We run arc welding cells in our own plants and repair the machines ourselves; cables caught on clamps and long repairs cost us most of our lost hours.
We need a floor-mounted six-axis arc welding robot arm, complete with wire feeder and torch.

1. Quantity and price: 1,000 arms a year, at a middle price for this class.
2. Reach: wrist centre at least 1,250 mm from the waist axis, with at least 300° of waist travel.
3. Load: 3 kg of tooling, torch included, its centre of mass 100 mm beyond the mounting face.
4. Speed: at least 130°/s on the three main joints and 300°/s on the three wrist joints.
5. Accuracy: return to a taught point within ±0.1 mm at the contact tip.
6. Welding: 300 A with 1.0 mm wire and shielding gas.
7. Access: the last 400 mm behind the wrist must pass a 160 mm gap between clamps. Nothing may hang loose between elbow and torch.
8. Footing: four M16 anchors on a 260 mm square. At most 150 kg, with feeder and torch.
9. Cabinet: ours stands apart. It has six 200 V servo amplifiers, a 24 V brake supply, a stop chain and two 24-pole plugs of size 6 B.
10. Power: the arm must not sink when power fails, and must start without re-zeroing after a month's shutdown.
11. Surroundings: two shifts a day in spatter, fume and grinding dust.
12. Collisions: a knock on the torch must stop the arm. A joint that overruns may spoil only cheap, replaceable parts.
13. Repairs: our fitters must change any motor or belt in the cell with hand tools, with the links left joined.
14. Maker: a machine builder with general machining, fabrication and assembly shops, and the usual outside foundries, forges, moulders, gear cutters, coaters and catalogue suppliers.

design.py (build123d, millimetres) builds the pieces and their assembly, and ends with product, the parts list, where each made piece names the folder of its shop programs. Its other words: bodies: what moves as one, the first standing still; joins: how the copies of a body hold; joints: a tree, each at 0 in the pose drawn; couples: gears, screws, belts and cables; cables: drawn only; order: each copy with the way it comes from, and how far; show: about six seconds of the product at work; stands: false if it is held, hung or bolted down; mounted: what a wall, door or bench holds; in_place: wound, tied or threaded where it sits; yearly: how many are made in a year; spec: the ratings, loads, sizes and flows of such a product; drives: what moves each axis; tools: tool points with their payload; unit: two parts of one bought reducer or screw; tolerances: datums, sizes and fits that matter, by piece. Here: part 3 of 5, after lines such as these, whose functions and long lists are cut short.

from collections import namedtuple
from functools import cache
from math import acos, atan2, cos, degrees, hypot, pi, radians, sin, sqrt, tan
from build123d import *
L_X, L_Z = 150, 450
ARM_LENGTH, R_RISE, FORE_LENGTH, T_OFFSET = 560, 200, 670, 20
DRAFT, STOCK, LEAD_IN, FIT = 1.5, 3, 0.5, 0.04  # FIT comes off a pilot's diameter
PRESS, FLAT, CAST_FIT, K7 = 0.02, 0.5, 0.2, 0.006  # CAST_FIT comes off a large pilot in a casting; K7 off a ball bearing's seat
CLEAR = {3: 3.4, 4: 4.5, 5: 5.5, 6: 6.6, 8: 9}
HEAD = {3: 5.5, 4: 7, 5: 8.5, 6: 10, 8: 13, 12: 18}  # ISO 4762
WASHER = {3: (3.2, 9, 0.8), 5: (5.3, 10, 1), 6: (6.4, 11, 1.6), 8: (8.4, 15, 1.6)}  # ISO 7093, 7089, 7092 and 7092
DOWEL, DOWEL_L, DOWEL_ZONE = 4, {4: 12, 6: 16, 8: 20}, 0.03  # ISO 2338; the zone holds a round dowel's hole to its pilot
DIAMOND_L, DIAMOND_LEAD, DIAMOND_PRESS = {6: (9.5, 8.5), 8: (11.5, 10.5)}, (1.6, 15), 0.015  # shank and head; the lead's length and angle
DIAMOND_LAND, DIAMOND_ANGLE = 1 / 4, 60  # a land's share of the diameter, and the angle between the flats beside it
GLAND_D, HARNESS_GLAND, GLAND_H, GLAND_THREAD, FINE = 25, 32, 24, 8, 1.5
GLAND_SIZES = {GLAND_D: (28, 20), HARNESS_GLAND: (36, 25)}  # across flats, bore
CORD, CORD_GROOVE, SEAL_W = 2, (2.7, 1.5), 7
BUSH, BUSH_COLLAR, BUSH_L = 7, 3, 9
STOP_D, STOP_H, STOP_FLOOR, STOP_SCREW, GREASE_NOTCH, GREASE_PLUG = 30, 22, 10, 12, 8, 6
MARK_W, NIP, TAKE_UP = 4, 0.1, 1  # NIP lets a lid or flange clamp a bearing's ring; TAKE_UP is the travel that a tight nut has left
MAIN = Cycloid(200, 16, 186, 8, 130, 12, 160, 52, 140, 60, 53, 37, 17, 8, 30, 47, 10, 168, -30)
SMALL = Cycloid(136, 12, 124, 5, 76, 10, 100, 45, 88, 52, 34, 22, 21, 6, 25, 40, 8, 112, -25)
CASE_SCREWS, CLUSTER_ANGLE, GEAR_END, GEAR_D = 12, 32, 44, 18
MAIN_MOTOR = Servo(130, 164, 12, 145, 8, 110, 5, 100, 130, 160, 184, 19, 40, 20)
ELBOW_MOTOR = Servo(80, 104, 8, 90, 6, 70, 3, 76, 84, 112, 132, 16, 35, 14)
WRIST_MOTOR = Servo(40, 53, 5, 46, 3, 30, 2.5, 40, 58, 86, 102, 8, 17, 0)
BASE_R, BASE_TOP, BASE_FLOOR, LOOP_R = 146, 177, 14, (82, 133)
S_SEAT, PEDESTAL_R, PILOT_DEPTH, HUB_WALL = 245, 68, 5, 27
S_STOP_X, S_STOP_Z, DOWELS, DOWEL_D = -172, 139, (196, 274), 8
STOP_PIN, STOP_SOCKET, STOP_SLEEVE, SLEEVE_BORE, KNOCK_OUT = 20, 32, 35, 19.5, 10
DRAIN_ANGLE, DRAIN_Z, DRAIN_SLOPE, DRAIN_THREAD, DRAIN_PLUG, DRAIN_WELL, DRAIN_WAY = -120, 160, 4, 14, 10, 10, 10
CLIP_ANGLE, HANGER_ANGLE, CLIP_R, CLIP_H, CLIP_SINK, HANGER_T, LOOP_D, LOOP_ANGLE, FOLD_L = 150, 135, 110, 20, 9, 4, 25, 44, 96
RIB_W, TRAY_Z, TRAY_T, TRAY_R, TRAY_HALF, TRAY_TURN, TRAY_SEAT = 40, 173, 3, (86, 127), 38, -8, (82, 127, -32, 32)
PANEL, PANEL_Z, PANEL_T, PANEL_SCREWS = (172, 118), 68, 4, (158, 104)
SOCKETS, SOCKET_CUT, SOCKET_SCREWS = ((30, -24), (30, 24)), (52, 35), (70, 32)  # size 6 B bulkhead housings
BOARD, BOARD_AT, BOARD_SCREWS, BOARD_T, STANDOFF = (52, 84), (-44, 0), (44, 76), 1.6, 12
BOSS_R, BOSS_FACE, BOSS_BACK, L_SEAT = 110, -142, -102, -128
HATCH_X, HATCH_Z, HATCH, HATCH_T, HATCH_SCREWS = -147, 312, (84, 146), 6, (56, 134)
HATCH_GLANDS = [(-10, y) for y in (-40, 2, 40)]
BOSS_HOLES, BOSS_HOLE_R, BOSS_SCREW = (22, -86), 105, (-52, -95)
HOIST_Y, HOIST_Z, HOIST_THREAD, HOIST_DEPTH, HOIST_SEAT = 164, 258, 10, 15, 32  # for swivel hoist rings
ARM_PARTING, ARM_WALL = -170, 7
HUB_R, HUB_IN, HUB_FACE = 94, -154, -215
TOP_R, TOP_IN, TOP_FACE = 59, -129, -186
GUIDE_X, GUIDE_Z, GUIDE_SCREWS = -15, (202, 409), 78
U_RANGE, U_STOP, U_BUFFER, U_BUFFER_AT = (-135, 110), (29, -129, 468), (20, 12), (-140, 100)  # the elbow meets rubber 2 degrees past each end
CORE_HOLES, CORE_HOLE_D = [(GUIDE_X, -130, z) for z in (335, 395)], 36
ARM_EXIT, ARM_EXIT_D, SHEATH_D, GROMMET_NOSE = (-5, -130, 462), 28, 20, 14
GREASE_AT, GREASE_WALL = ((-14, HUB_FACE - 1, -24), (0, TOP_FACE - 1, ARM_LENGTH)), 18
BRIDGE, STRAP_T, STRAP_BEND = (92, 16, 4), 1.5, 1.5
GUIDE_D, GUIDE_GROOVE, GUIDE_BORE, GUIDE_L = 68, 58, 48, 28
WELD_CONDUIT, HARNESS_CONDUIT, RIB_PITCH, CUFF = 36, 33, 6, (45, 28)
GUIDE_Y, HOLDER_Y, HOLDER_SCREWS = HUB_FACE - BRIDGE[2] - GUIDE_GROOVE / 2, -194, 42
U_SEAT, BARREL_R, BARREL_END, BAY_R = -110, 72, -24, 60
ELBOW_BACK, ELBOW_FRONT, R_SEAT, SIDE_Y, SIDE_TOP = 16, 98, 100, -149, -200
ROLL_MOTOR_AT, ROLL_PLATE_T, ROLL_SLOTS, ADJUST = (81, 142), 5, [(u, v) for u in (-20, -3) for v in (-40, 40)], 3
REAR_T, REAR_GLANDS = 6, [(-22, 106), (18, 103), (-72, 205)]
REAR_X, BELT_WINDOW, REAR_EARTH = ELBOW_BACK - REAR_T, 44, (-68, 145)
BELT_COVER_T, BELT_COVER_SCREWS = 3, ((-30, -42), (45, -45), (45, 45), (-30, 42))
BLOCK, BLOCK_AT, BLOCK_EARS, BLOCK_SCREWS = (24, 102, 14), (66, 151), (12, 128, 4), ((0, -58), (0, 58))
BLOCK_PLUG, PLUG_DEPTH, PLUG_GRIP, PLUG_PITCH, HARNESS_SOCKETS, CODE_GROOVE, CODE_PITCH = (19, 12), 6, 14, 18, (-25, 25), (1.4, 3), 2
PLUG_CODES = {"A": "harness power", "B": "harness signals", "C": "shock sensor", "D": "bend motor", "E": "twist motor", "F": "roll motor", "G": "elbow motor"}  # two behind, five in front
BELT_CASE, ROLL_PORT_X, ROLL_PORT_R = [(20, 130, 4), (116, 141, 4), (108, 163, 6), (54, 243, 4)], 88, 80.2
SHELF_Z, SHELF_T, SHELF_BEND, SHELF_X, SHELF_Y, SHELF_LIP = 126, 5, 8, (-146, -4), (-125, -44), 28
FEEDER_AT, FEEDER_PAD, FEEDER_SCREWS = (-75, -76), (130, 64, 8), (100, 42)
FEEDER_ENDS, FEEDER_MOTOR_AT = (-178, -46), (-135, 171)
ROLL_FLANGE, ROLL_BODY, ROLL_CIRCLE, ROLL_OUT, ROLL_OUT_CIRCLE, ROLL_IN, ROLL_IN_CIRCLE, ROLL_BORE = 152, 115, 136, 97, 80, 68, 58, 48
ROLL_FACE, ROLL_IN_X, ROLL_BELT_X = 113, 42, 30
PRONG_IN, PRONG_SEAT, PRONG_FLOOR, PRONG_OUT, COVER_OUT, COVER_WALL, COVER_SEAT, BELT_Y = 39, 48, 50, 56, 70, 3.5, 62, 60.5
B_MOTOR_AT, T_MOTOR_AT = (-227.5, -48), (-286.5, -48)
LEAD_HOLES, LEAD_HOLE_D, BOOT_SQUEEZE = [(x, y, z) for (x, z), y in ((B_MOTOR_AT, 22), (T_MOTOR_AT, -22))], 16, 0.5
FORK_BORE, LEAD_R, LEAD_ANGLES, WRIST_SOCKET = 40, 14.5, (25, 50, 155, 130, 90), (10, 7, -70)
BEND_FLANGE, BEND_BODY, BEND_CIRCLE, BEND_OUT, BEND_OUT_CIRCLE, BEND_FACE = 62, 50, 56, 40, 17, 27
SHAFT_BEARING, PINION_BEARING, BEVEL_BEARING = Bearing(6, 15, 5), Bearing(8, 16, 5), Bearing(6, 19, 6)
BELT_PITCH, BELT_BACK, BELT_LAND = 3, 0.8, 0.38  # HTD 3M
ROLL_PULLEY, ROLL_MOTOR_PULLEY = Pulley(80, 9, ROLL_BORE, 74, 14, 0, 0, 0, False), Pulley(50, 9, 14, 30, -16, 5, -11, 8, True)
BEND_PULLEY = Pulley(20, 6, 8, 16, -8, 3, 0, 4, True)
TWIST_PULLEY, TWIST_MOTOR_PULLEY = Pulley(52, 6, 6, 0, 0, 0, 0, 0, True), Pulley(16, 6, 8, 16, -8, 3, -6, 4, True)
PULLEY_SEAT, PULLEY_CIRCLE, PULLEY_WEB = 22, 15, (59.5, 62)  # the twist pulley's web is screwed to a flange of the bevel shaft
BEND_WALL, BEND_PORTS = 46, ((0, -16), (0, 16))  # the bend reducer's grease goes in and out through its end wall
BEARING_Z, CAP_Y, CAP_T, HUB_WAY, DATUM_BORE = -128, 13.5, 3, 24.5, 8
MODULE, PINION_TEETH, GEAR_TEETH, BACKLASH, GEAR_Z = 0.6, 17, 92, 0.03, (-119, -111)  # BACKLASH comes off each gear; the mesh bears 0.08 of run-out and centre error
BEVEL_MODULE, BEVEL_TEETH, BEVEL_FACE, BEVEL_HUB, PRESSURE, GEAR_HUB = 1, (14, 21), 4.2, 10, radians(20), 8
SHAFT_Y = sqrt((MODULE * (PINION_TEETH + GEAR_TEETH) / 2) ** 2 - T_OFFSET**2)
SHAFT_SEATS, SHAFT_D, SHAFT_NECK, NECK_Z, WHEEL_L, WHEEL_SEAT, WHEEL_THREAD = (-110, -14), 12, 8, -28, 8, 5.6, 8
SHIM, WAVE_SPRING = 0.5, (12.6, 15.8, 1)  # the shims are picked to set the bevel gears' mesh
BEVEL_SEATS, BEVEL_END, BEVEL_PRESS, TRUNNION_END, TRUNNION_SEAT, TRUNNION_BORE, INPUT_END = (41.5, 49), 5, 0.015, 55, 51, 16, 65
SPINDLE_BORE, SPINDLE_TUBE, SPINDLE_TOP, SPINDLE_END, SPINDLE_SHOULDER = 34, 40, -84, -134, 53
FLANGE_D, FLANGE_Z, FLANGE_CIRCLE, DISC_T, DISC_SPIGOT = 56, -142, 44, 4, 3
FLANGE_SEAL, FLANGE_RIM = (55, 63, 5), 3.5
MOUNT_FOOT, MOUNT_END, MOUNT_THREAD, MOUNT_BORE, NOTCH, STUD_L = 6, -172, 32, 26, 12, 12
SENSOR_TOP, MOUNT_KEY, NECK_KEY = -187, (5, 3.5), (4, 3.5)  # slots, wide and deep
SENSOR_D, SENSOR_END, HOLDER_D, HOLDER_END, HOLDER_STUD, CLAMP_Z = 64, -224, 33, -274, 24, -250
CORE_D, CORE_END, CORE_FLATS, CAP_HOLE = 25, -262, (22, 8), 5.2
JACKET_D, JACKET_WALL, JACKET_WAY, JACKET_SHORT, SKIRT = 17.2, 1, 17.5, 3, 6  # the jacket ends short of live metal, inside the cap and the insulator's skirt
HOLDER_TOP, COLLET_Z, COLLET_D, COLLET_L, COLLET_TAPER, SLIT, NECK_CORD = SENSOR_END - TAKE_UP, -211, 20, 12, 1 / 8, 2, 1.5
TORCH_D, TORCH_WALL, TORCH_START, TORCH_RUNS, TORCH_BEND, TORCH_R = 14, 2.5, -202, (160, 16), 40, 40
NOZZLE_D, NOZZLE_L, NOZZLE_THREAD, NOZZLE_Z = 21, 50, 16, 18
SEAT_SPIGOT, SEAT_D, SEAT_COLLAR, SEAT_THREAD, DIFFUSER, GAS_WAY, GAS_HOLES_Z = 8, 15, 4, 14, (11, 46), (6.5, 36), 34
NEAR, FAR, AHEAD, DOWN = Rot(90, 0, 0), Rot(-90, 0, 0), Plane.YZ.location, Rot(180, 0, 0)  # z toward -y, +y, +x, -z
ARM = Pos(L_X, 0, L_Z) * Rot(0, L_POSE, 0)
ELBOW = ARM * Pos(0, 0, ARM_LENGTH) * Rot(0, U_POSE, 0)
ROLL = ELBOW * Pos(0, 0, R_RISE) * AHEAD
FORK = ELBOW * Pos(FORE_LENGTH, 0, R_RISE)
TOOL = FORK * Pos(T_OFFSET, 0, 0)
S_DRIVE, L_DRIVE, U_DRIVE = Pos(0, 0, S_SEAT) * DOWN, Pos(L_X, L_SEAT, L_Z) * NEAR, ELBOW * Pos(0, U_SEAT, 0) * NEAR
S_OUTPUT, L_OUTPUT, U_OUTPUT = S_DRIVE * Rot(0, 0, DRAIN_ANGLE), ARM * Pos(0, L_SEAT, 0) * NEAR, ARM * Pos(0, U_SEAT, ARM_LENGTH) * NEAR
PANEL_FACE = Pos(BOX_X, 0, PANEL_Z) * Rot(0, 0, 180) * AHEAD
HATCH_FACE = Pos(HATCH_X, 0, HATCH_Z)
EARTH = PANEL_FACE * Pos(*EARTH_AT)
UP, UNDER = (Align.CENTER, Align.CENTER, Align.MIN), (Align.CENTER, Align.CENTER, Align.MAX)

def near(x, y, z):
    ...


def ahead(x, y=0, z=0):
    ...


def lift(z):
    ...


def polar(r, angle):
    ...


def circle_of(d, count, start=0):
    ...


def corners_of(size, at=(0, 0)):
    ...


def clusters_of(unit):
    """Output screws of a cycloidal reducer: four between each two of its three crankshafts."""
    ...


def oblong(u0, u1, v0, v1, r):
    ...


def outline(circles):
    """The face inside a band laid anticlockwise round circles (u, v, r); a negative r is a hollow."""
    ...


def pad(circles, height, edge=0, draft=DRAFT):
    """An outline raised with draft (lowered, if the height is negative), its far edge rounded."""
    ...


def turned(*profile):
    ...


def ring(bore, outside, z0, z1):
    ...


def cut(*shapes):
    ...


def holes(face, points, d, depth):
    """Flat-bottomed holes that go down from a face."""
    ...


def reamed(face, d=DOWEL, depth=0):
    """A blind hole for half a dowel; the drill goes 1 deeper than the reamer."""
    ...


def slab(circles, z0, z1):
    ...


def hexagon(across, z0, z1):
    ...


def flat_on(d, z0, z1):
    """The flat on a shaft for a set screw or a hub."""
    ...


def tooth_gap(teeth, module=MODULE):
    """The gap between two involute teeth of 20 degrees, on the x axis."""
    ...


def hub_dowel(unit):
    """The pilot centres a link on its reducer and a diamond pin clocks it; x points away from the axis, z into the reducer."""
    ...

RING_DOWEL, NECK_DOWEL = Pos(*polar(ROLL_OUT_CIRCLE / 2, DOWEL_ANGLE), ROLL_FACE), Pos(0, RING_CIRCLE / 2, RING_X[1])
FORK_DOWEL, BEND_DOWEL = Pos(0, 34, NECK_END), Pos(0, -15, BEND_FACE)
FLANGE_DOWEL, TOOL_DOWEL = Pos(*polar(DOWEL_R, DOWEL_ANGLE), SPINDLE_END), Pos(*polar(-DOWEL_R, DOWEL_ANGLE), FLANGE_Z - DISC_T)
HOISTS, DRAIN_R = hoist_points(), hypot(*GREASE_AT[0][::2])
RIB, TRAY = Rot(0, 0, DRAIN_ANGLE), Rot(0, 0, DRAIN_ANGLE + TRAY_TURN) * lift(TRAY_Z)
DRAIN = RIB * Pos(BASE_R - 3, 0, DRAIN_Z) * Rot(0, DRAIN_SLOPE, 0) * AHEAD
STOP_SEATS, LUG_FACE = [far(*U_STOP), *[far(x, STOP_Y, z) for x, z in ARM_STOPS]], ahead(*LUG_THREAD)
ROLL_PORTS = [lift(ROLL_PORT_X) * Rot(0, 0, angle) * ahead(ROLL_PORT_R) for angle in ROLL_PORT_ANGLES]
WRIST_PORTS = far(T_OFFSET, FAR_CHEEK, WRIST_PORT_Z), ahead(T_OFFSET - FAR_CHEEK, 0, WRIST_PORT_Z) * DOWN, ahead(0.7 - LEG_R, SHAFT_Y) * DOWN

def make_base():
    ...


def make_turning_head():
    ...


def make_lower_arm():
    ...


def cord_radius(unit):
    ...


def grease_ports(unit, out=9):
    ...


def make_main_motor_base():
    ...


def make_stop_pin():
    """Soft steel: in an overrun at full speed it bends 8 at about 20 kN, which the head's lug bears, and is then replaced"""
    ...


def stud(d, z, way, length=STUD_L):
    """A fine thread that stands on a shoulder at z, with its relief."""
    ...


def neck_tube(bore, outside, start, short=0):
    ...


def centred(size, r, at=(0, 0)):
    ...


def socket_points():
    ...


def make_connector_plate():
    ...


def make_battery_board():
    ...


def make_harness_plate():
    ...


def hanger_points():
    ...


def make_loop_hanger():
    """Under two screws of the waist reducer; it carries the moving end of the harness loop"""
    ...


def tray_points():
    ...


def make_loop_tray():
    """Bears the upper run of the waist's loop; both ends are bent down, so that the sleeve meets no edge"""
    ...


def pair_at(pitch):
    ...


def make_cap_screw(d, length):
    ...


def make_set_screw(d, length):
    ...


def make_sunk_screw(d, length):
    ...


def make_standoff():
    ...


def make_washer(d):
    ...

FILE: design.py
@cache
def make_diamond_pin(d):
    """Below z = 0 a round shank that is pressed home; above it a head that bears on two lands along y and is relieved along x."""
    (shank_l, head_l), (lead, angle) = DIAMOND_L[d], DIAMOND_LEAD
    shank, head, land, slope = (d + DIAMOND_PRESS) / 2, (d - FIT) / 2, DIAMOND_LAND * d / 2, tan(radians(DIAMOND_ANGLE / 2))
    tip = sqrt(head**2 - land**2) + land / slope
    with BuildPart() as pin:
        add(turned((0, -shank_l), (shank - lead * tan(radians(angle)), -shank_l), (shank, lead - shank_l), (shank, 0), (head, 0), (head, head_l, -LEAD_IN), (0, head_l)))
        with BuildSketch():
            Circle(d)
            Polygon((tip * slope, 0), (0, tip), (-tip * slope, 0), (0, -tip), align=None, mode=Mode.SUBTRACT)
        extrude(amount=head_l, mode=Mode.SUBTRACT)
    return pin.part


def make_hoist_plug():
    with BuildPart() as plug:
        add(turned((0, -12), (HOIST_THREAD / 2, -12, -1), (HOIST_THREAD / 2, 0), (7.5, 0), (7.5, 4, -1), (0, 4)))
        cut(hexagon(5, -1, 4))
    return plug.part


def make_gear_shim():
    return ring(SHAFT_BEARING.bore + 0.1, GEAR_HUB + 0.5, 0, SHIM)


def make_bearing_spacer():
    return ring(BEVEL_BEARING.bore + 0.1, GEAR_HUB + 0.5, BEVEL_SEATS[0] + BEVEL_BEARING.width, BEVEL_SEATS[1])


def make_wave_spring():
    return ring(*WAVE_SPRING[:2], 0, WAVE_SPRING[2])


def make_insulating_bush():
    """Its shank reaches through the metal into the insulating disc or pad."""
    return turned((2.6, -BUSH_L), (BUSH / 2 - 0.05, -BUSH_L, -0.3), (BUSH / 2 - 0.05, 0), (5.4, 0), (5.4, BUSH_COLLAR), (2.6, BUSH_COLLAR))


def make_o_ring(bore, thickness):
    with BuildPart() as cord:
        Torus((bore + thickness) / 2, thickness / 2)
    return cord.part


def make_shaft_seal(shaft, outside, width):
    """The lip faces the grease at +z."""
    section = ((1, 0), (1, 1), (0.75, 1), (0.75, 0.3), (0.3, 0.3), (0.3, 0.95), (0.2, 0.95), (0, 0.75), (0, 0.65), (0.15, 0.3), (0.15, 0))
    return turned(*[(shaft / 2 + u * (outside - shaft) / 2, v * width) for u, v in section])


def make_flange_seal():
    """A second lip keeps grit from the first."""
    r = FLANGE_SEAL[0] / 2
    with BuildPart() as seal:
        add([make_shaft_seal(*FLANGE_SEAL), turned((r, 0), (r + 1, 0.4), (r + 1, 1.2), (r, 0.4))])
    return seal.part


def grommet_rim(d, wall):
    """A lip behind the wall and a flange before it."""
    r = d / 2
    return [(r - 2, -wall - 2), (r, -wall - 2), (r + 1.2, -wall), (r, -wall), (r, 0), (r + 4, 0), (r + 4, 2, 1.5)]


def make_blanking_plug():
    return turned((0, 0), (CORE_HOLE_D / 2 - 2, 0), *grommet_rim(CORE_HOLE_D, ARM_WALL + 1), (0, 2))


def make_arm_grommet():
    """Grips the sheath of the elbow's loop; its nose keeps that from kinking."""
    bore, rim = SHEATH_D / 2, grommet_rim(ARM_EXIT_D, ARM_WALL + 1)
    return turned((bore, rim[0][1]), *rim, (bore + 3, 2), (bore + 1, GROMMET_NOSE), (bore, GROMMET_NOSE))


def make_lead_grommet():
    """Grips the five leads where they enter the fork; the torch cable turns freely in its middle."""
    with BuildPart() as grommet:
        add(turned((11, 0, 1), (FORK_BORE / 2 + 0.2, 0), (FORK_BORE / 2 + 0.2, 12, -1), (11, 12, 1)))
        for angle, d in zip(LEAD_ANGLES, (4, 4, 4, 4, 3)):
            holes(lift(12), [polar(LEAD_R, angle)], d, 12)
    return grommet.part


def make_wrist_plug():
    d, depth, _ = WRIST_SOCKET
    return turned((0, -depth), (d / 2, -depth, -LEAD_IN), (d / 2, 0), (5.5, 0), (5.5, 14, 1), (0, 14))


def make_plug_boot():
    """Shuts the cast hole round a wrist plug."""
    r = LEAD_HOLE_D / 2 + BOOT_SQUEEZE
    return turned((5.5, 0), (r, 0, -1), (r, 10), (6.5, 14), (5.5, 14))


def make_earth_washer():
    return ring(5.3, 10, 0, 1)


def make_earth_lug():
    with BuildPart() as lug:
        add([slab([(0, 0, 5), (-14, 0, 2.5)], 0, 1), ahead(-20, 0, 2.6) * ring(3, 5, 0, 9)])
        holes(lift(1), [(0, 0)], 5.3, 1)
    return lug.part


def make_cable_bush():
    r, end = SPINDLE_BORE / 2, FLANGE_Z + DISC_SPIGOT + LEAD_IN - SPINDLE_TOP
    return turned((r - 1.5, end), (r, end, -LEAD_IN), (r, 0), (r + 2.5, 0), (r + 2.5, 1.5), (r - 1.5, 1.5, 2.5))


def make_sealing_cap(d):
    return turned((0, 0), (d / 2, 0, 0.5), (d / 2, CAP_T), (d / 2 - 1.2, CAP_T), (d / 2 - 1.2, 0.8), (0, 0.8))


@cache
def make_inner_ring(bearing):
    return turned((bearing.bore / 2, 0, -0.3), (race(bearing), 0), (race(bearing), bearing.width), (bearing.bore / 2, bearing.width, -0.3))


@cache
def make_outer_ring(bearing):
    r = race(bearing) + 0.05
    return turned((r, 0), (bearing.outside / 2, 0, -0.3), (bearing.outside / 2, bearing.width, -0.3), (r, bearing.width))


def race(bearing):
    return (bearing.bore + (0.32 if bearing in (SHAFT_BEARING, PINION_BEARING, BEVEL_BEARING) else 0.48) * (bearing.outside - bearing.bore)) / 2


def make_grease_nipple():
    with BuildPart() as nipple:
        add(turned((0, -5.5), (3, -5.5), (3, 3), (2.2, 5.5), (3.25, 8), (2, 10.5), (0, 10.5)))
        add(hexagon(7, 0, 3))
    return nipple.part


def make_stop_buffer():
    """The screw's head is sunk in it."""
    bore, sink = STOP_SCREW / 2 + 0.1, HEAD[STOP_SCREW] / 2 + 0.1
    return turned((bore, 0), (STOP_D / 2, 0, 2), (STOP_D / 2, STOP_H, 2), (sink, STOP_H), (sink, STOP_FLOOR), (bore, STOP_FLOOR))


def make_stop_sleeve():
    return ring(SLEEVE_BORE, STOP_D, 0, STOP_SLEEVE)


def make_elbow_buffer():
    d, height = U_BUFFER
    return turned((0, -9), (3, -9, -LEAD_IN), (3, 0), (d / 2, 0), (d / 2, height, 2), (0, height))


# ---------------------------------------------------------------- Bought: servo motors; z = 0 is the flange's face
def motor_bearings(motor):
    """Where the two bearings lie, and their width and outside diameter."""
    width = round(0.6 * motor.shaft)
    return (-1 - width, 1 - motor.stator), width, 2.2 * motor.shaft


def octagon(across, z0, z1, ribs=0):
    with BuildPart() as body:
        with BuildSketch(Plane.XY.offset(z0)):
            RegularPolygon(across / 2, 8, major_radius=False, rotation=22.5)
            if ribs:
                with PolarLocations(across / 2, 8), GridLocations(0, 7, 1, ribs):
                    Rectangle(5, 3, mode=Mode.SUBTRACT)
        extrude(amount=z1 - z0)
    return body.part

@cache
def make_stator(motor):
    seats, width, outside = motor_bearings(motor)
    with BuildPart() as stator:
        with BuildSketch():
            Rectangle(motor.side, motor.side)
            Circle(motor.corner / 2, mode=Mode.INTERSECT)
        extrude(amount=-motor.flange_t)
        add(octagon(motor.body, -motor.stator, -motor.flange_t, 5 * (motor == MAIN_MOTOR)))
        add(turned((0, 0), ((motor.pilot - FIT) / 2, 0), ((motor.pilot - FIT) / 2, motor.pilot_h, -LEAD_IN), (0, motor.pilot_h)))
        holes(lift(0), circle_of(motor.circle, 4, 45), motor.screw if motor == WRIST_MOTOR else CLEAR[motor.screw], motor.flange_t)
        cut(ring(0, motor.shaft + 1, -motor.stator, motor.pilot_h), ring(0, motor.body / 2 + 1, seats[1] + width + 2, seats[0] - 2), *[ring(0, outside, z, z + width) for z in seats])
    return stator.part


@cache
def make_motor_bearings(motor):
    seats, width, outside = motor_bearings(motor)
    with BuildPart() as bearings:
        add([ring(motor.shaft + FIT, outside, z, z + width) for z in seats])
    return bearings.part


@cache
def make_rotor(motor):
    """Shaft, magnets, brake disc and code disc; a key on the large motors, a flat on the small ones."""
    seats, width, _ = motor_bearings(motor)
    with BuildPart() as rotor:
        add(turned((0, -motor.brake - 7), (motor.shaft / 2, -motor.brake - 7), (motor.shaft / 2, motor.shaft_l, -LEAD_IN), (0, motor.shaft_l)))
        add(ring(0, motor.shaft + 0.8, seats[1] + width, seats[0]))
        for z0, z1 in ((seats[1] + width + 3, seats[0] - 3), (-motor.stator - 6, -motor.stator - 3), (-motor.brake - 7, -motor.brake - 6)):
            add(ring(0, motor.body / 2, z0, z1))
        if motor in (MAIN_MOTOR, ELBOW_MOTOR):
            extrude(ahead(0) * outline([(0, 13, 2.5), (0, motor.shaft_l - 5, 2.5)]), motor.shaft / 2 + 2)
            holes(lift(motor.shaft_l), [(0, 0)], 5, 14)
        else:
            flat_on(motor.shaft, motor.pilot_h + 1, motor.shaft_l)
    return rotor.part


@cache
def make_brake(motor):
    with BuildPart() as brake:
        add(octagon(motor.body, -motor.brake, -motor.stator, 5 * (motor == MAIN_MOTOR)))
        cut(ring(0, motor.shaft + 1, -motor.brake, -motor.stator), ring(0, motor.body / 2 + 2, -motor.stator - 6.2, -motor.stator))
        if motor == WRIST_MOTOR:
            holes(wrist_socket(), [(0, 0)], *WRIST_SOCKET[:2])
    return brake.part


@cache
def make_encoder(motor):
    with BuildPart() as encoder:
        add(octagon(0.8 * motor.body if motor.plug else motor.body, -motor.encoder, -motor.brake))
        chamfer(encoder.faces().sort_by(Axis.Z)[0].edges(), 2)
        cut(ring(0, motor.body / 2 + 2, -motor.brake - 8, -motor.brake))
    return encoder.part


def wrist_socket():
    return ahead(-WRIST_MOTOR.body / 2, 0, WRIST_SOCKET[2]) * DOWN


def plug_ends(motor):
    """Where the power lead and the encoder lead leave a motor, toward -x."""
    if not motor.plug:
        return [(-motor.body / 2 - 14, y, WRIST_SOCKET[2]) for y in (-2.2, 2.2)]
    return [(-motor.body / 2 - 2 * motor.plug, 0, -(motor.stator + motor.brake) / 2), (-0.4 * motor.body - 2 * motor.plug, 0, 1 - (motor.brake + motor.encoder) / 2)]


@cache
def make_motor_plugs(motor):
    d = motor.plug
    plug = turned((0, 0), (0.35 * d, 0), (0.42 * d, 0.5 * d), (0.42 * d, d), (d / 2, d), (d / 2, 1.6 * d), (0.4 * d, 1.6 * d), (0.4 * d, 2 * d), (0, 2 * d))
    with BuildPart() as plugs:
        add([ahead(*end) * plug for end in plug_ends(motor)])
    return plugs.part


# ---------------------------------------------------------------- Bought: reducers
def main_bearing_rings(unit):
    return [ring(unit.out - 8, unit.body - 6, z, z + 9) for z in (5, unit.body_h - 14)]


@cache
def make_reducer_case(unit, start):
    pilot, bore = (unit.pilot - FIT) / 2, unit.out / 2 + 0.5
    with BuildPart() as case:
        add(turned((unit.hub, -unit.pilot_h), (pilot, -unit.pilot_h, -1), (pilot, 0), (unit.flange / 2, 0), (unit.flange / 2, unit.flange_t), (unit.body / 2, unit.flange_t),
                   (unit.body / 2, unit.body_h, -1), (bore, unit.body_h), (bore, 3), (unit.hub, 3)))
        cut(*main_bearing_rings(unit))
        holes(lift(unit.flange_t), circle_of(unit.circle, CASE_SCREWS, start), CLEAR[unit.screw], unit.flange_t)
    return case.part


@cache
def make_reducer_bearings(unit):
    """The pair of angular-contact bearings that carries the joint."""
    with BuildPart() as bearings:
        add(main_bearing_rings(unit))
        cut(ring(0, unit.out - 8 + FIT, 0, unit.out_h))
    return bearings.part


@cache
def make_reducer_output(unit):
    r = (unit.out - FIT) / 2
    with BuildPart() as output:
        add(turned((unit.hub / 2 + 1, 3.5), (r, 3.5), (r, unit.out_h, -1), (GEAR_D / 2 + 0.5, unit.out_h), (GEAR_D / 2 + 0.5, 20), (unit.hub / 2 + 1, 20)))
        cut(*main_bearing_rings(unit))
        holes(lift(unit.out_h), clusters_of(unit), unit.out_screw, 16)
        reamed(hub_dowel(unit) * DOWN, unit.out_screw)
        if unit == MAIN:
            holes(lift(unit.out_h), [GREASE_AT[0][::2]], 4, unit.out_h)
    return output.part


@cache
def make_input_gear(unit, motor):
    start, floor, bore = unit.motor_z + motor.pilot_h + 1, unit.motor_z + motor.shaft_l, motor.shaft / 2 + 0.01
    with BuildPart() as gear:
        add(turned((bore, start, -LEAD_IN), (unit.hub / 2, start), (unit.hub / 2, floor + 8, -2), (GEAR_D / 2, floor + 8), (GEAR_D / 2, GEAR_END, -1),
                   (CLEAR[5] / 2, GEAR_END), (CLEAR[5] / 2, floor), (bore, floor)))
        with Locations((bore, 0, start)):
            Box(4.6, 5.02, floor - start, align=UP, mode=Mode.SUBTRACT)
    return gear.part


def make_roll_reducer_case():
    r = (ROLL_BODY - FIT) / 2
    with BuildPart() as case:
        add(turned((ROLL_IN / 2 + FIT, 52), (r, 52, -1), (r, R_SEAT), (ROLL_FLANGE / 2, R_SEAT), (ROLL_FLANGE / 2, R_SEAT + 10, -1), (ROLL_OUT / 2 + 0.2, R_SEAT + 10),
                   (ROLL_OUT / 2 + 0.2, 62), (ROLL_IN / 2 + FIT, 62)))
        cut(make_roll_bearing())
        holes(lift(R_SEAT + 10), circle_of(ROLL_CIRCLE, 8, 22.5), HEAD[5] + 1, 5.5)
        holes(lift(R_SEAT + 10), circle_of(ROLL_CIRCLE, 8, 22.5), CLEAR[5], 10)
        for port in ROLL_PORTS:
            holes(port, [(0, 0)], 3, ROLL_PORT_R - ROLL_OUT / 2)
    return case.part


def make_roll_bearing():
    """The crossed rollers inside the roll reducer."""
    return ring(ROLL_OUT - 6 + FIT, ROLL_OUT + 10, R_SEAT - 1, R_SEAT + 7)


def make_roll_flexspline():
    r = (ROLL_OUT - FIT) / 2
    with BuildPart() as output:
        add(turned((ROLL_BORE / 2, 96), (r - 1, 96), (r - 1, 63), (r, 63), (r, ROLL_FACE, -LEAD_IN), (ROLL_BORE / 2, ROLL_FACE)))
        cut(ring(ROLL_OUT - 6, ROLL_OUT, R_SEAT - 1, R_SEAT + 7))
        holes(lift(ROLL_FACE), circle_of(ROLL_OUT_CIRCLE, 8), 5, 12)
        reamed(RING_DOWEL)
    return output.part


def make_roll_wave_generator():
    with BuildPart() as generator:
        add([ring(ROLL_BORE, ROLL_IN, ROLL_IN_X, 95.9), ring(ROLL_IN, ROLL_OUT - 2.2, 62.1, 80)])
        holes(lift(ROLL_IN_X) * DOWN, circle_of(ROLL_IN_CIRCLE, 6), 3, 9)
    return generator.part


def make_bend_reducer_case():
    r, bore = (BEND_BODY - FIT) / 2, BEND_PULLEY.bore / 2 + FIT
    with BuildPart() as case:
        add(turned((BEND_OUT / 2, BEND_FACE + 4), (r, BEND_FACE + 4, -LEAD_IN), (r, PRONG_SEAT), (BEND_FLANGE / 2, PRONG_SEAT), (BEND_FLANGE / 2, PRONG_SEAT + 4),
                   (bore, PRONG_SEAT + 4), (bore, BEND_WALL), (BEND_OUT / 2, BEND_WALL)))
        cut(ring(0, BEND_OUT + 4.1, BEND_FACE + 5, BEND_FACE + 8))
        holes(lift(PRONG_SEAT + 4), circle_of(BEND_CIRCLE, 8), CLEAR[3], 4)
        holes(lift(PRONG_SEAT + 4), BEND_PORTS, 6, PRONG_SEAT + 4 - BEND_WALL)
    return case.part


def make_bend_flexspline():
    r = (BEND_OUT - FIT) / 2
    with BuildPart() as output:
        add(turned((0, BEND_FACE), (r, BEND_FACE, -LEAD_IN), (r, 45), (r - 0.6, 45), (r - 0.6, 37), (0, 37)))
        add(ring(0, BEND_OUT + 4, BEND_FACE + 5, BEND_FACE + 8))  # race of its crossed roller bearing
        holes(lift(BEND_FACE) * DOWN, circle_of(BEND_OUT_CIRCLE, 6), 4, 8)
        reamed(BEND_DOWEL * DOWN)
    return output.part


def make_bend_wave_generator():
    with BuildPart() as generator:
        add([ring(0, BEND_OUT - 1.4, 39, 45.9), ring(0, BEND_PULLEY.bore, 37.1, INPUT_END)])
        flat_on(BEND_PULLEY.bore, PRONG_SEAT + 4, INPUT_END)
    return generator.part


# ---------------------------------------------------------------- Bought: gears, pulleys and belts
def bevel_gear(teeth, mate, bore, back):
    """The cones' apex is the origin."""
    cone = atan2(teeth, mate)
    r, z = BEVEL_MODULE * teeth / 2, BEVEL_MODULE * mate / 2
    inner = 1 - BEVEL_FACE / hypot(r, z)
    tip, foot = [(r + h * BEVEL_MODULE * cos(cone), z - h * BEVEL_MODULE * sin(cone)) for h in (1, -1.4)]
    heel = Pos(r, 0, z) * Rot(0, degrees(cone), 0) * Pos(-r / cos(cone), 0, 0) * tooth_gap(teeth / cos(cone), BEVEL_MODULE)
    with BuildPart() as gap:
        loft([heel.transform_geometry(Matrix([[k, 0, 0, 0], [0, k, 0, 0], [0, 0, k, 0]])) for k in (inner - 0.05, 1.05)], ruled=True)
    with BuildPart() as gear:
        add(turned((bore / 2, inner * foot[1]), (inner * foot[0], inner * foot[1]), (inner * tip[0], inner * tip[1]), tip, foot, (BEVEL_HUB / 2, foot[1] + (foot[0] - BEVEL_HUB / 2) / 2),
                   (BEVEL_HUB / 2, back), (bore / 2, back, -0.3)))
        with PolarLocations(0, teeth, -90):
            add(gap.part, mode=Mode.SUBTRACT)
    return gear.part


def make_bevel_pinion():
    """Its bore has a flat, and is tight on the shaft."""
    toe = BEVEL_SEATS[0] - WHEEL_L - SHAFT_Y
    with BuildPart() as pinion:
        add(bevel_gear(*BEVEL_TEETH, BEVEL_END, BEVEL_BACKS[0]))
        with Locations(BEVELS[0].inverse() * BEVEL_SHAFT * Pos(BEVEL_END / 2, 0, SHAFT_Y + toe)):
            Box(2 * FLAT, 4, BEVEL_BACKS[0] - toe - LEAD_IN, align=UP)
    return pinion.part


def make_bevel_wheel():
    """Its bore has a flat; an end screw clamps it, with shim and bearing, against the shaft's shoulder."""
    with BuildPart() as wheel:
        add(bevel_gear(*BEVEL_TEETH[::-1], SHAFT_BEARING.bore + FIT / 4, BEVEL_BACKS[1]))
        holes(lift(WHEEL_SEAT), [(0, 0)], WASHER[3][1] + 1, 1)
        with Locations((SHAFT_BEARING.bore / 2 + FIT / 4, 0, WHEEL_SEAT)):
            Box(2 * FLAT, 4, BEVEL_BACKS[1] - WHEEL_SEAT - LEAD_IN, align=UP)
    return wheel.part


@cache
def make_pulley(pulley):
    """The belt's middle is at z = 0; a groove and the set screw point along x."""
    r, half = pitch_radius(pulley) - BELT_LAND, pulley.belt / 2 + 1
    with BuildPart() as wheel:
        with BuildSketch():
            Circle(r)
            with PolarLocations(r - 0.28, pulley.teeth):
                Circle(1, mode=Mode.SUBTRACT)
        extrude(amount=half, both=True)
        if pulley.hub:
            add(ring(0, pulley.hub, pulley.hub_end, half if pulley.hub_end > 0 else -half))
        if pulley.flanges:
            add([ring(0, 2 * r + 4, -half, 0.7 - half), ring(0, 2 * r + 4, half - 0.7, half)])
        cut(ring(0, pulley.bore + 0.02, -20, 20))
        if pulley.screw:
            holes(ahead(r + 5, 0, pulley.screw_z), [(0, 0)], pulley.screw, r + 5)
        elif pulley == TWIST_PULLEY:
            cut(ring(0, PULLEY_SEAT + 1, -half, PULLEY_WEB[0] - BELT_Y), ring(0, PULLEY_SEAT + 1, PULLEY_WEB[1] - BELT_Y, half))
            holes(lift(half), circle_of(PULLEY_CIRCLE, 4), CLEAR[3], 2 * half)
        else:
            holes(lift(pulley.hub_end), [(0, 0)], ROLL_IN + FIT, pulley.hub_end - ROLL_IN_X + ROLL_BELT_X)
            holes(lift(20), circle_of(ROLL_IN_CIRCLE, 6), CLEAR[3], 40)
    return wheel.part


def pitch_radius(pulley):
    return pulley.teeth * BELT_PITCH / (2 * pi)


class Belt:
    """A toothed belt round a driven pulley at its frame's origin and a motor's pulley on its x axis."""

    def __init__(self, plane, motor_at, driven, driving):
        self.frame, self.span, self.width = plane * Rot(0, 0, degrees(atan2(motor_at[1], motor_at[0]))), hypot(*motor_at), driven.belt
        self.large, self.small = pitch_radius(driven), pitch_radius(driving)
        self.wrap = acos((self.large - self.small) / self.span)  # half of the arc on the motor's pulley
        self.length = 2 * (self.small * self.wrap + self.span * sin(self.wrap) + self.large * (pi - self.wrap))
        self.teeth = round(self.length / BELT_PITCH)
        self.driving, self.driven = self.frame * Pos(self.span, 0), self.frame * Rot(0, 0, self.teeth % 2 * 180 / driven.teeth)

    def point(self, s, depth):
        """Lies s along the pitch line from the far side of the motor's pulley, and so deep inside it."""
        if not 0 <= s <= self.length / 2:
            x, y = self.point(-s if s < 0 else self.length - s, depth)
            return x, -y
        run = min(max(s - self.small * self.wrap, 0), self.span * sin(self.wrap))
        if s - run > self.small * self.wrap + 1e-9:
            return polar(self.large - depth, degrees(pi - (self.length / 2 - s) / self.large))
        x, y = polar(self.small - depth, degrees((s - run) / self.small))
        return self.span + x - run * sin(self.wrap), y + run * cos(self.wrap)


def make_belt(belt):
    tooth = ((-0.9, 0), (-0.35, 1.1), (0.35, 1.1), (0.9, 0))
    with BuildPart() as band:
        add(slab([(0, 0, belt.large + BELT_BACK), (belt.span, 0, belt.small + BELT_BACK)], -belt.width / 2, belt.width / 2))
        with BuildSketch():
            Polygon([belt.point(k * belt.length / belt.teeth + s, BELT_LAND + depth) for k in range(belt.teeth) for s, depth in tooth], align=None)
        extrude(amount=belt.width, both=True, mode=Mode.SUBTRACT)
    return band.part


# ---------------------------------------------------------------- Bought: connectors, conduits and welding gear
def make_socket():
    with BuildPart() as socket:
        add([slab(centred((80, 43), 4), 0, 4), slab(centred((60, 40), 4), 4, 28), slab(centred((44, 33), 2), -18, 0)])
        cut(slab(centred((52, 33), 2), 14, 28))
        with Locations((0, 0, 14)), GridLocations(6, 6, 6, 4):
            Box(1.6, 1.6, 9, align=UP)
        holes(lift(4), corners_of(SOCKET_SCREWS), CLEAR[4], 4)
    return socket.part


def make_cable_gland(d):
    across, bore = GLAND_SIZES[d]
    with BuildPart() as gland:
        add(turned((0, -GLAND_THREAD), (d / 2, -GLAND_THREAD), (d / 2, GLAND_H, 2), (0, GLAND_H)))
        add([hexagon(across, 0, 4), hexagon(across, 9, 19)])
        cut(ring(0, bore, -GLAND_THREAD, GLAND_H))
    return gland.part


def block_socket(k):
    """The harness is plugged into the back, with the block in hand. The front row stands proud of the housing, so that each plug is gripped by its two narrow sides."""
    return Pos(0, HARNESS_SOCKETS[k], -BLOCK[2]) * DOWN if k < 2 else Pos(0, PLUG_PITCH * (k - 4), BLOCK_EARS[2])


@cache
def make_block_plug(k):
    """One round corner keeps it the right way round, and the place of its groove lets it into its own socket only."""
    with BuildPart() as plug:
        add(slab(centred(BLOCK_PLUG, 1)[:3] + centred(BLOCK_PLUG, 4)[3:], -PLUG_DEPTH, PLUG_GRIP))
        with Locations((CODE_PITCH * (k - len(PLUG_CODES) // 2), -BLOCK_PLUG[1] / 2)):
            Box(*CODE_GROOVE, PLUG_DEPTH, align=UNDER, mode=Mode.SUBTRACT)
    return plug.part


def make_connector_block():
    """Its ears lie on the housing's side face, at z = 0."""
    with BuildPart() as block:
        add([slab(centred(BLOCK_EARS, 5), 0, BLOCK_EARS[2]), slab(centred(BLOCK, 5), -BLOCK[2], BLOCK_EARS[2])])
        holes(lift(BLOCK_EARS[2]), BLOCK_SCREWS, CLEAR[4], BLOCK_EARS[2])
        cut(*[block_socket(k) * make_block_plug(k) for k in range(len(PLUG_CODES))])
    return block.part


def make_conduit(points, d):
    """Corrugated tube through the points; its last stretch is straight."""
    with BuildLine():
        straight = Line(*points[-2:])
        bow = Spline(*points[:-1], tangents=(Vector(points[1]) - Vector(points[0]), straight % 0))
    stations = [(edge @ (k / count), edge % (k / count)) for edge in (bow, straight) for count in [2 * round(edge.length / RIB_PITCH)] for k in range(count)]
    planes = [Plane(at, x_dir=Vector(0, 1, 0).cross(along), z_dir=along) for at, along in [*stations, (straight @ 1, straight % 1)]]
    with BuildPart() as tube:
        for wall, mode in ((0, Mode.ADD), (1, Mode.SUBTRACT)):
            loft([Face(Wire.make_circle(d / 2 - wall - 2.5 * (k % 2), plane)) for k, plane in enumerate(planes)], ruled=True, clean=False, mode=mode)
    return tube.part


def make_conduit_jaws():
    return ring(WELD_CONDUIT - 0.4, GUIDE_BORE, 1 - GUIDE_L / 2, GUIDE_L / 2 - 1)


def make_conduit_holder():
    """Hangs under the bridge, at z = 0; the conduit enters it through a flared cuff."""
    r, half = HARNESS_CONDUIT / 2, BRIDGE[1] / 2
    with BuildPart() as holder:
        with BuildSketch(Plane.XZ):
            Rectangle(HOLDER_SCREWS + 8, HOLDER_Y - HUB_FACE, align=(Align.CENTER, Align.MAX))
            with Locations((0, HUB_FACE - HOLDER_Y)):
                Circle(HARNESS_CONDUIT / 2 + 3)
                Circle(HARNESS_CONDUIT / 2, mode=Mode.SUBTRACT)
        extrude(amount=BRIDGE[1] / 2, both=True)
        add(near(0, 0, HUB_FACE - HOLDER_Y) * turned((r, half), (r + 3, half), (r + 3, 2 * half), (CUFF[0] / 2, 2 * half + 2), (CUFF[0] / 2, CUFF[1], 1), (r + 4, CUFF[1]), (r + 1, 2 * half)))
        holes(lift(0), pair_at(HOLDER_SCREWS), 4, 10)
    return holder.part


def make_loop_clip():
    """Stands on z = 0; its hinged band is opened by hand, through the connector box or the harness box."""
    with BuildPart() as clip:
        with BuildSketch(Plane.XZ):
            Rectangle(22, CLIP_H, align=(Align.CENTER, Align.MIN))
            with Locations((0, CLIP_H)):
                Circle(LOOP_D / 2 + 3)
                Circle(LOOP_D / 2, mode=Mode.SUBTRACT)
        extrude(amount=BRIDGE[1] / 2, both=True)
        holes(DOWN, [(0, 0)], 5, CLIP_H)
    return clip.part


def make_supply_plug():
    """Central coupling for welding current, gas and wire."""
    return turned((0, 0), (19, 0), (23, 50), (23, 70), (27, 70), (27, 95, -2), (15, 95), (15, 105), (0, 105))


def make_wire_feeder():
    floor = SHELF_Z + FEEDER_PAD[2]
    with BuildPart() as body:
        add(slab(centred(FEEDER_PAD, 5, FEEDER_AT), floor, floor + 10))
        add(NEAR * slab(oblong(-168, -56, floor + 4, 238, 12), 8, 50))  # worm gear case
        for x0, x1 in ((FEEDER_ENDS[0], -146), (-76, FEEDER_ENDS[1])):  # wire inlet, torch coupling
            add(ahead(0, 0, R_RISE) * ring(0, 34, x0, x1))
        add(NEAR * slab(oblong(-150, -70, 233, 243, 4), -8, 10))  # pressure arm
        add([near(x, 0, z) * ring(10, 30, -6, 8) for x, z in corners_of((34, 31), (-111, R_RISE))])  # feed rolls
        add(near(FEEDER_MOTOR_AT[0], 0, FEEDER_MOTOR_AT[1]) * turned((0, 50), (30, 50), (30, 112, 3), (22, 112), (22, 122, 3), (0, 122)))
        add(lift(floor + 10) * pad(oblong(-88, -12, -118, -72, 6), 44, 4))  # gas valve
        holes(lift(floor + 9), corners_of(FEEDER_SCREWS, FEEDER_AT), 5, 9)
    return body.part


def nut_collar(play):
    """By this collar the coupling nut draws the sensor against the end of the mount's stud."""
    top = SENSOR_TOP
    return [(20 + play, top), (20 + play, top - 3), (23 + play, top - 3), (23 + play, top - 6 - play), (MOUNT_THREAD / 2 - play, top - 6 - play)]


def make_sensor_nut():
    top, r = MOUNT_END - TAKE_UP, FLANGE_D / 2
    return turned((MOUNT_THREAD / 2, top), (r, top, -1), (r, top - 6), (r - 1, top - 7), (r, top - 8), (r, SENSOR_TOP, -1), *nut_collar(0))


def make_shock_sensor():
    """Above, a spigot and a key for the mount; below, the neck's socket with its key, O-ring and thread."""
    top, bore, socket, cord, spigot, key = SENSOR_TOP, TORCH_D / 2 - TORCH_WALL, (TORCH_D + CAST_FIT) / 2, TORCH_D / 2 + 0.8 * NECK_CORD, (MOUNT_BORE - FIT) / 2, MOUNT_KEY[1] - LEAD_IN
    with BuildPart() as sensor:
        add(turned((MOUNT_BORE / 2 - 1, top + key), (spigot, top + key, -0.3), (spigot, top), (MOUNT_THREAD / 2 - 0.2, top), *reversed(nut_collar(0.2)), (26, top), (26, top - 2),
                   (SENSOR_D / 2, top - 2, 3), (SENSOR_D / 2, top - 22, 16), (HOLDER_D / 2 + 2, SENSOR_END), (HOLDER_STUD / 2, SENSOR_END), (HOLDER_STUD / 2, COLLET_Z),
                   (cord, COLLET_Z), (cord, COLLET_Z + 2), (socket, COLLET_Z + 2), (socket, TORCH_START), (bore, TORCH_START), (bore, top - 10), (MOUNT_BORE / 2 - 1, top - 10)))
        with Locations((0, MOUNT_BORE / 2 + 0.4, top)):
            Box(MOUNT_KEY[0] - FIT / 4, 2.8, key, align=UP)
        with Locations((0, socket, TORCH_START)):
            Box(NECK_KEY[0] - FIT / 4, 2 * TORCH_WALL, NECK_KEY[1] - LEAD_IN, align=UNDER)
    return sensor.part


def make_neck_sleeve():
    return neck_tube(TORCH_D - FIT, JACKET_D - 2 * JACKET_WALL, CORE_END)


def make_nozzle_insulator():
    """Keeps the welding voltage off the gas nozzle; its skirt covers the end of the neck's jacket."""
    r, bore, collar, floor = NOZZLE_D / 2, DIFFUSER[0] / 2 + 0.1, SEAT_D / 2 + 0.1, SEAT_COLLAR + STUD_L
    grooves = [point for z in (3, 10) for point in ((r, z - 0.7), (r - 0.7, z), (r, z + 0.7))]
    return turned((collar, 0), (JACKET_WAY / 2, 0), (JACKET_WAY / 2, -SKIRT), (r, -SKIRT, -LEAD_IN), *grooves, (r, NOZZLE_Z, -1), *stud(NOZZLE_THREAD, NOZZLE_Z, 1), (bore, NOZZLE_Z + STUD_L), (bore, floor + 0.6),
                  (SEAT_THREAD / 2, floor + 0.6), (SEAT_THREAD / 2, SEAT_COLLAR), (collar, SEAT_COLLAR))


def make_contact_tip():
    end = DIFFUSER[1]
    return turned((0.6, end - 6, -1.2), (3, end - 6), (3, end), (4, end), (4, end + 14), (2.5, end + 22), (0.6, end + 22))


# ---------------------------------------------------------------- Places
def on(face, points):
    return [face * Pos(*point) for point in points]


def over_washer(d):
    return lift(WASHER[d][2])


def sunk(d):
    return lift(-DOWEL_L[d] / 2)


MAIN_DRIVES, MAIN_OUTPUTS = (S_DRIVE, L_DRIVE), (S_OUTPUT, L_OUTPUT)
S_MOTOR, L_MOTOR = MAIN_MOTORS = [drive * lift(MAIN.motor_z) * Rot(0, 0, turn) for drive, turn in zip(MAIN_DRIVES, (90, 0))]
U_MOTOR = U_DRIVE * lift(SMALL.motor_z)
ROLL_BELT = Belt(ROLL * lift(ROLL_BELT_X), (ROLL_MOTOR_AT[0], ROLL_MOTOR_AT[1] - R_RISE), ROLL_PULLEY, ROLL_MOTOR_PULLEY)
R_MOTOR = ROLL_BELT.driving * lift(REAR_X - ROLL_PLATE_T - ROLL_BELT_X)
BELT_COVER = ROLL_BELT.frame * lift(REAR_X - BELT_COVER_T - ROLL_BELT_X)
RIGHT, LEFT = FORK * NEAR, FORK * FAR * Rot(0, 0, 180)  # the prongs, seen from outside
BEND_BELT = Belt(RIGHT * lift(BELT_Y), B_MOTOR_AT, BEND_PULLEY, BEND_PULLEY)
TWIST_BELT = Belt(LEFT * lift(BELT_Y), (-T_MOTOR_AT[0], T_MOTOR_AT[1]), TWIST_PULLEY, TWIST_MOTOR_PULLEY)
WRIST_PLATES = (RIGHT * Pos(*B_MOTOR_AT, PRONG_SEAT), LEFT * Pos(-T_MOTOR_AT[0], T_MOTOR_AT[1], PRONG_SEAT))
B_MOTOR, T_MOTOR = WRIST_MOTORS = [plate * Rot(0, 0, -90) for plate in WRIST_PLATES]
WRIST_ROTORS = [belt.driving * lift(PRONG_SEAT - BELT_Y) for belt in (BEND_BELT, TWIST_BELT)]
SHAFT = FORK * Pos(0, SHAFT_Y, 0)
PINION_TURN = degrees(atan2(SHAFT_Y, -T_OFFSET)) * (1 + GEAR_TEETH / PINION_TEETH) + 180 - 180 / PINION_TEETH
BEVEL_SHAFT, BEVEL_BACKS = TWIST_BELT.driven * lift(-BELT_Y), (BEVEL_SEATS[0] - SHIM - SHAFT_Y, -SHAFT_SEATS[1] - SHIM)
BEVELS = (SHAFT * FAR * Rot(0, 0, 180 / BEVEL_TEETH[0]), SHAFT * DOWN)
S_STOP, STOPS = Pos(S_STOP_X, 0, S_STOP_Z), [ARM * face for face in STOP_SEATS]
HANGER = Rot(0, 0, HANGER_ANGLE) * lift(S_SEAT - MAIN.flange_t - HANGER_T)
CLIPS = (Rot(0, 0, CLIP_ANGLE) * Pos(CLIP_R, 0, BASE_FLOOR), HANGER * Pos(CLIP_R, 0) * DOWN)
CASE_SEATS = [place for drive in MAIN_DRIVES for place in on(drive * lift(MAIN.flange_t), circle_of(MAIN.circle, CASE_SCREWS)) if (place.position - CLIPS[1].position).length > 40]  # but for the hanger's two
HUB_SEATS = [place for output in MAIN_OUTPUTS for place in on(output * lift(MAIN.out_h + HUB_WALL), clusters_of(MAIN))]
ELBOW_SEATS = on(U_OUTPUT * lift(U_SEAT - TOP_FACE), clusters_of(SMALL))
LINK_DOWELS = (ROLL * RING_DOWEL, ROLL * NECK_DOWEL, ROLL * FORK_DOWEL, RIGHT * BEND_DOWEL, TOOL * FLANGE_DOWEL)
PORTS = [at * DOWN for drive, unit in ((S_DRIVE, MAIN), (L_DRIVE, MAIN), (U_DRIVE, SMALL)) for at in on(drive * lift(unit.motor_z), grease_ports(unit)[::-1])]
PLUGGED = [*PORTS[1:], ROLL * ROLL_PORTS[1], *on(RIGHT * lift(BEND_WALL + GREASE_PLUG + 1), BEND_PORTS), *[FORK * port for port in WRIST_PORTS]]
LOWER_SEAT, UPPER_SEAT = SHAFT * lift(SHAFT_SEATS[0]), SHAFT * lift(SHAFT_SEATS[1] - SHAFT_BEARING.width)
BEVEL_BEARINGS = [LEFT * lift(y) for y in BEVEL_SEATS]
BRIDGES = [ARM * near(GUIDE_X, HUB_FACE, z) for z in GUIDE_Z]
GUIDES = [ARM * Pos(GUIDE_X, GUIDE_Y, z) for z in GUIDE_Z]
REAR, SIDE, SHELF = ELBOW * ahead(REAR_X), ELBOW * near(0, SIDE_Y, 0), ELBOW * Pos(*FEEDER_AT, SHELF_Z)
EARTHS, BLOCK_FOOT = (EARTH, REAR * Pos(*REAR_EARTH, REAR_T)), SIDE * Pos(*BLOCK_AT)
GLANDS = (on(HATCH_FACE * lift(HATCH_T), HATCH_GLANDS), [at * DOWN for at in on(REAR, REAR_GLANDS)])
BOARD_FACE = PANEL_FACE * Pos(*BOARD_AT, PANEL_T - STANDOFF) * DOWN

INSULATED = on(TOOL * lift(FLANGE_Z - DISC_T - MOUNT_FOOT) * DOWN, circle_of(FLANGE_CIRCLE, 4, 45)) + on(SHELF * lift(-SHELF_T) * DOWN, corners_of(FEEDER_SCREWS))
SUPPLY = Pos(-150, -500, 27) * AHEAD
WELD_RUN = [(x, GUIDE_Y, z) for x, z in ((-225, -48), (-163, -11), (-107, 36), (-66, 86), (-32, 136), (GUIDE_X, 186), (GUIDE_X, 470))]
HARNESS_RUN = [(-200, -245, -82), (-136, -245, -54), (-48, -245, -14), (-9, -245, 19), (10, -244, 58), (7, -232, 100), (-7, -205, 150), (GUIDE_X, HOLDER_Y, 192), (GUIDE_X, HOLDER_Y, 216)]


def set_screw_place(place, pulley):
    return place * ahead(pulley.bore / 2 - FLAT + pulley.screw_l, 0, pulley.screw_z)


if __name__ == "__main__":
    assembly = Compound(children=[
        Location() * make_base(),  # Base-1
        *[stop * make_stop_buffer() for stop in STOPS],  # Stop buffer
        *[stop * lift(STOP_FLOOR) * make_cap_screw(STOP_SCREW, 30) for stop in STOPS],  # Stop screw
        S_STOP * make_stop_pin(),  # Stop pin-1
        S_STOP * make_stop_sleeve(),  # Stop sleeve-1
        DRAIN * make_set_screw(DRAIN_THREAD, DRAIN_PLUG),  # Drain plug-1
        *[clip * make_loop_clip() for clip in CLIPS],  # Loop clip
        *[clip * DOWN * lift(wall) * make_cap_screw(5, 10) for clip, wall in zip(CLIPS, (BASE_FLOOR - CLIP_SINK, HANGER_T))],  # Clip screw
        HANGER * make_loop_hanger(),  # Loop hanger-1
        TRAY * make_loop_tray(),  # Loop tray-1
        *[place * make_sunk_screw(4, 10) for place in on(TRAY * lift(TRAY_T), tray_points())],  # Tray screw
        *[place * DOWN * make_cap_screw(8, 45) for place in on(HANGER, hanger_points())],  # Hanger screw
        *[earth * make_earth_lug() for earth in EARTHS],  # Earth lug
        *[earth * lift(1) * make_earth_washer() for earth in EARTHS],  # Earth washer
        *[earth * lift(2) * make_cap_screw(5, 8) for earth in EARTHS],  # Earth screw
        PANEL_FACE * make_connector_plate(),  # Connector plate-1
        *[place * make_cap_screw(5, 12) for place in on(PANEL_FACE * lift(PANEL_T), corners_of(PANEL_SCREWS))],  # Panel screw
        *[place * make_socket() for place in on(PANEL_FACE * lift(PANEL_T), SOCKETS)],  # Socket
        *[place * make_cap_screw(4, 8) for place in on(PANEL_FACE * lift(PANEL_T + 4), socket_points())],  # Socket screw
        *[place * make_standoff() for place in on(BOARD_FACE * lift(-STANDOFF), corners_of(BOARD_SCREWS))],  # Standoff
        BOARD_FACE * make_battery_board(),  # Battery board-1
        *[place * make_cap_screw(3, 6) for place in on(BOARD_FACE * lift(BOARD_T), corners_of(BOARD_SCREWS))],  # Board screw

        Location() * make_turning_head(),  # Turning head-1
        HATCH_FACE * make_harness_plate(),  # Harness plate-1
        *[place * make_cap_screw(5, 16) for place in on(HATCH_FACE * lift(HATCH_T), corners_of(HATCH_SCREWS))],  # Harness plate screw
        *[places[0] * make_cable_gland(HARNESS_GLAND) for places in GLANDS],  # Harness gland
        *[place * make_cable_gland(GLAND_D) for places in GLANDS for place in places[1:]],  # Cable gland
        *[face * make_hoist_plug() for face in HOISTS],  # Hoist plug
        near(L_X, BOSS_FACE, L_Z) * Pos(*BOSS_SCREW) * make_washer(6),  # Boss washer-1
        near(L_X, BOSS_FACE, L_Z) * Pos(*BOSS_SCREW) * over_washer(6) * make_cap_screw(6, 12),  # Boss screw-1
        *[drive * make_main_motor_base() for drive in MAIN_DRIVES],  # Main motor base
        *[drive * lift(CORD / 2 - CORD_GROOVE[1]) * make_o_ring(2 * cord_radius(MAIN) - CORD, CORD) for drive in MAIN_DRIVES],  # Main O-ring
        *[motor * lift(MAIN_MOTOR.pilot_h + 0.5) * make_shaft_seal(MAIN.hub, MAIN.seal, SEAL_W) for motor in MAIN_MOTORS],  # Main shaft seal
        *[drive * make_reducer_case(MAIN, 0) for drive in MAIN_DRIVES],  # Main reducer case
        *[drive * make_reducer_bearings(MAIN) for drive in MAIN_DRIVES],  # Main reducer bearings
        *[output * make_reducer_output(MAIN) for output in MAIN_OUTPUTS],  # Main reducer output
        *[drive * make_input_gear(MAIN, MAIN_MOTOR) for drive in MAIN_DRIVES],  # Main input gear
        *[drive * lift(GEAR_END) * make_cap_screw(5, 45) for drive in (*MAIN_DRIVES, U_DRIVE)],  # Input gear screw
        *[place * make_cap_screw(8, 40) for place in CASE_SEATS],  # Main case screw
        *[place * make_washer(8) for place in HUB_SEATS],  # Main hub washer
        *[place * over_washer(8) * make_cap_screw(8, 40) for place in HUB_SEATS],  # Main hub screw
        *[output * hub_dowel(MAIN) * make_diamond_pin(8) for output in MAIN_OUTPUTS],  # Main dowel
        *[motor * make_stator(MAIN_MOTOR) for motor in MAIN_MOTORS],  # Main stator
        *[motor * make_motor_bearings(MAIN_MOTOR) for motor in MAIN_MOTORS],  # Main motor bearings
        *[drive * lift(MAIN.motor_z) * make_rotor(MAIN_MOTOR) for drive in MAIN_DRIVES],  # Main rotor
        *[motor * make_brake(MAIN_MOTOR) for motor in MAIN_MOTORS],  # Main brake
        *[motor * make_encoder(MAIN_MOTOR) for motor in MAIN_MOTORS],  # Main encoder
        *[motor * make_motor_plugs(MAIN_MOTOR) for motor in MAIN_MOTORS],  # Main motor plugs
        *[place * make_cap_screw(8, 25) for motor in MAIN_MOTORS for place in on(motor * lift(-MAIN_MOTOR.flange_t) * DOWN, circle_of(MAIN_MOTOR.circle, 4, 45))],  # Main motor screw

        ARM * make_lower_arm(),  # Lower arm-1
        *[place * make_grease_nipple() for place in [ARM * near(*point) for point in GREASE_AT] + [PORTS[0], ROLL * ROLL_PORTS[0]]],  # Grease nipple
        *[port * make_set_screw(6, GREASE_PLUG) for port in PLUGGED],  # Grease plug
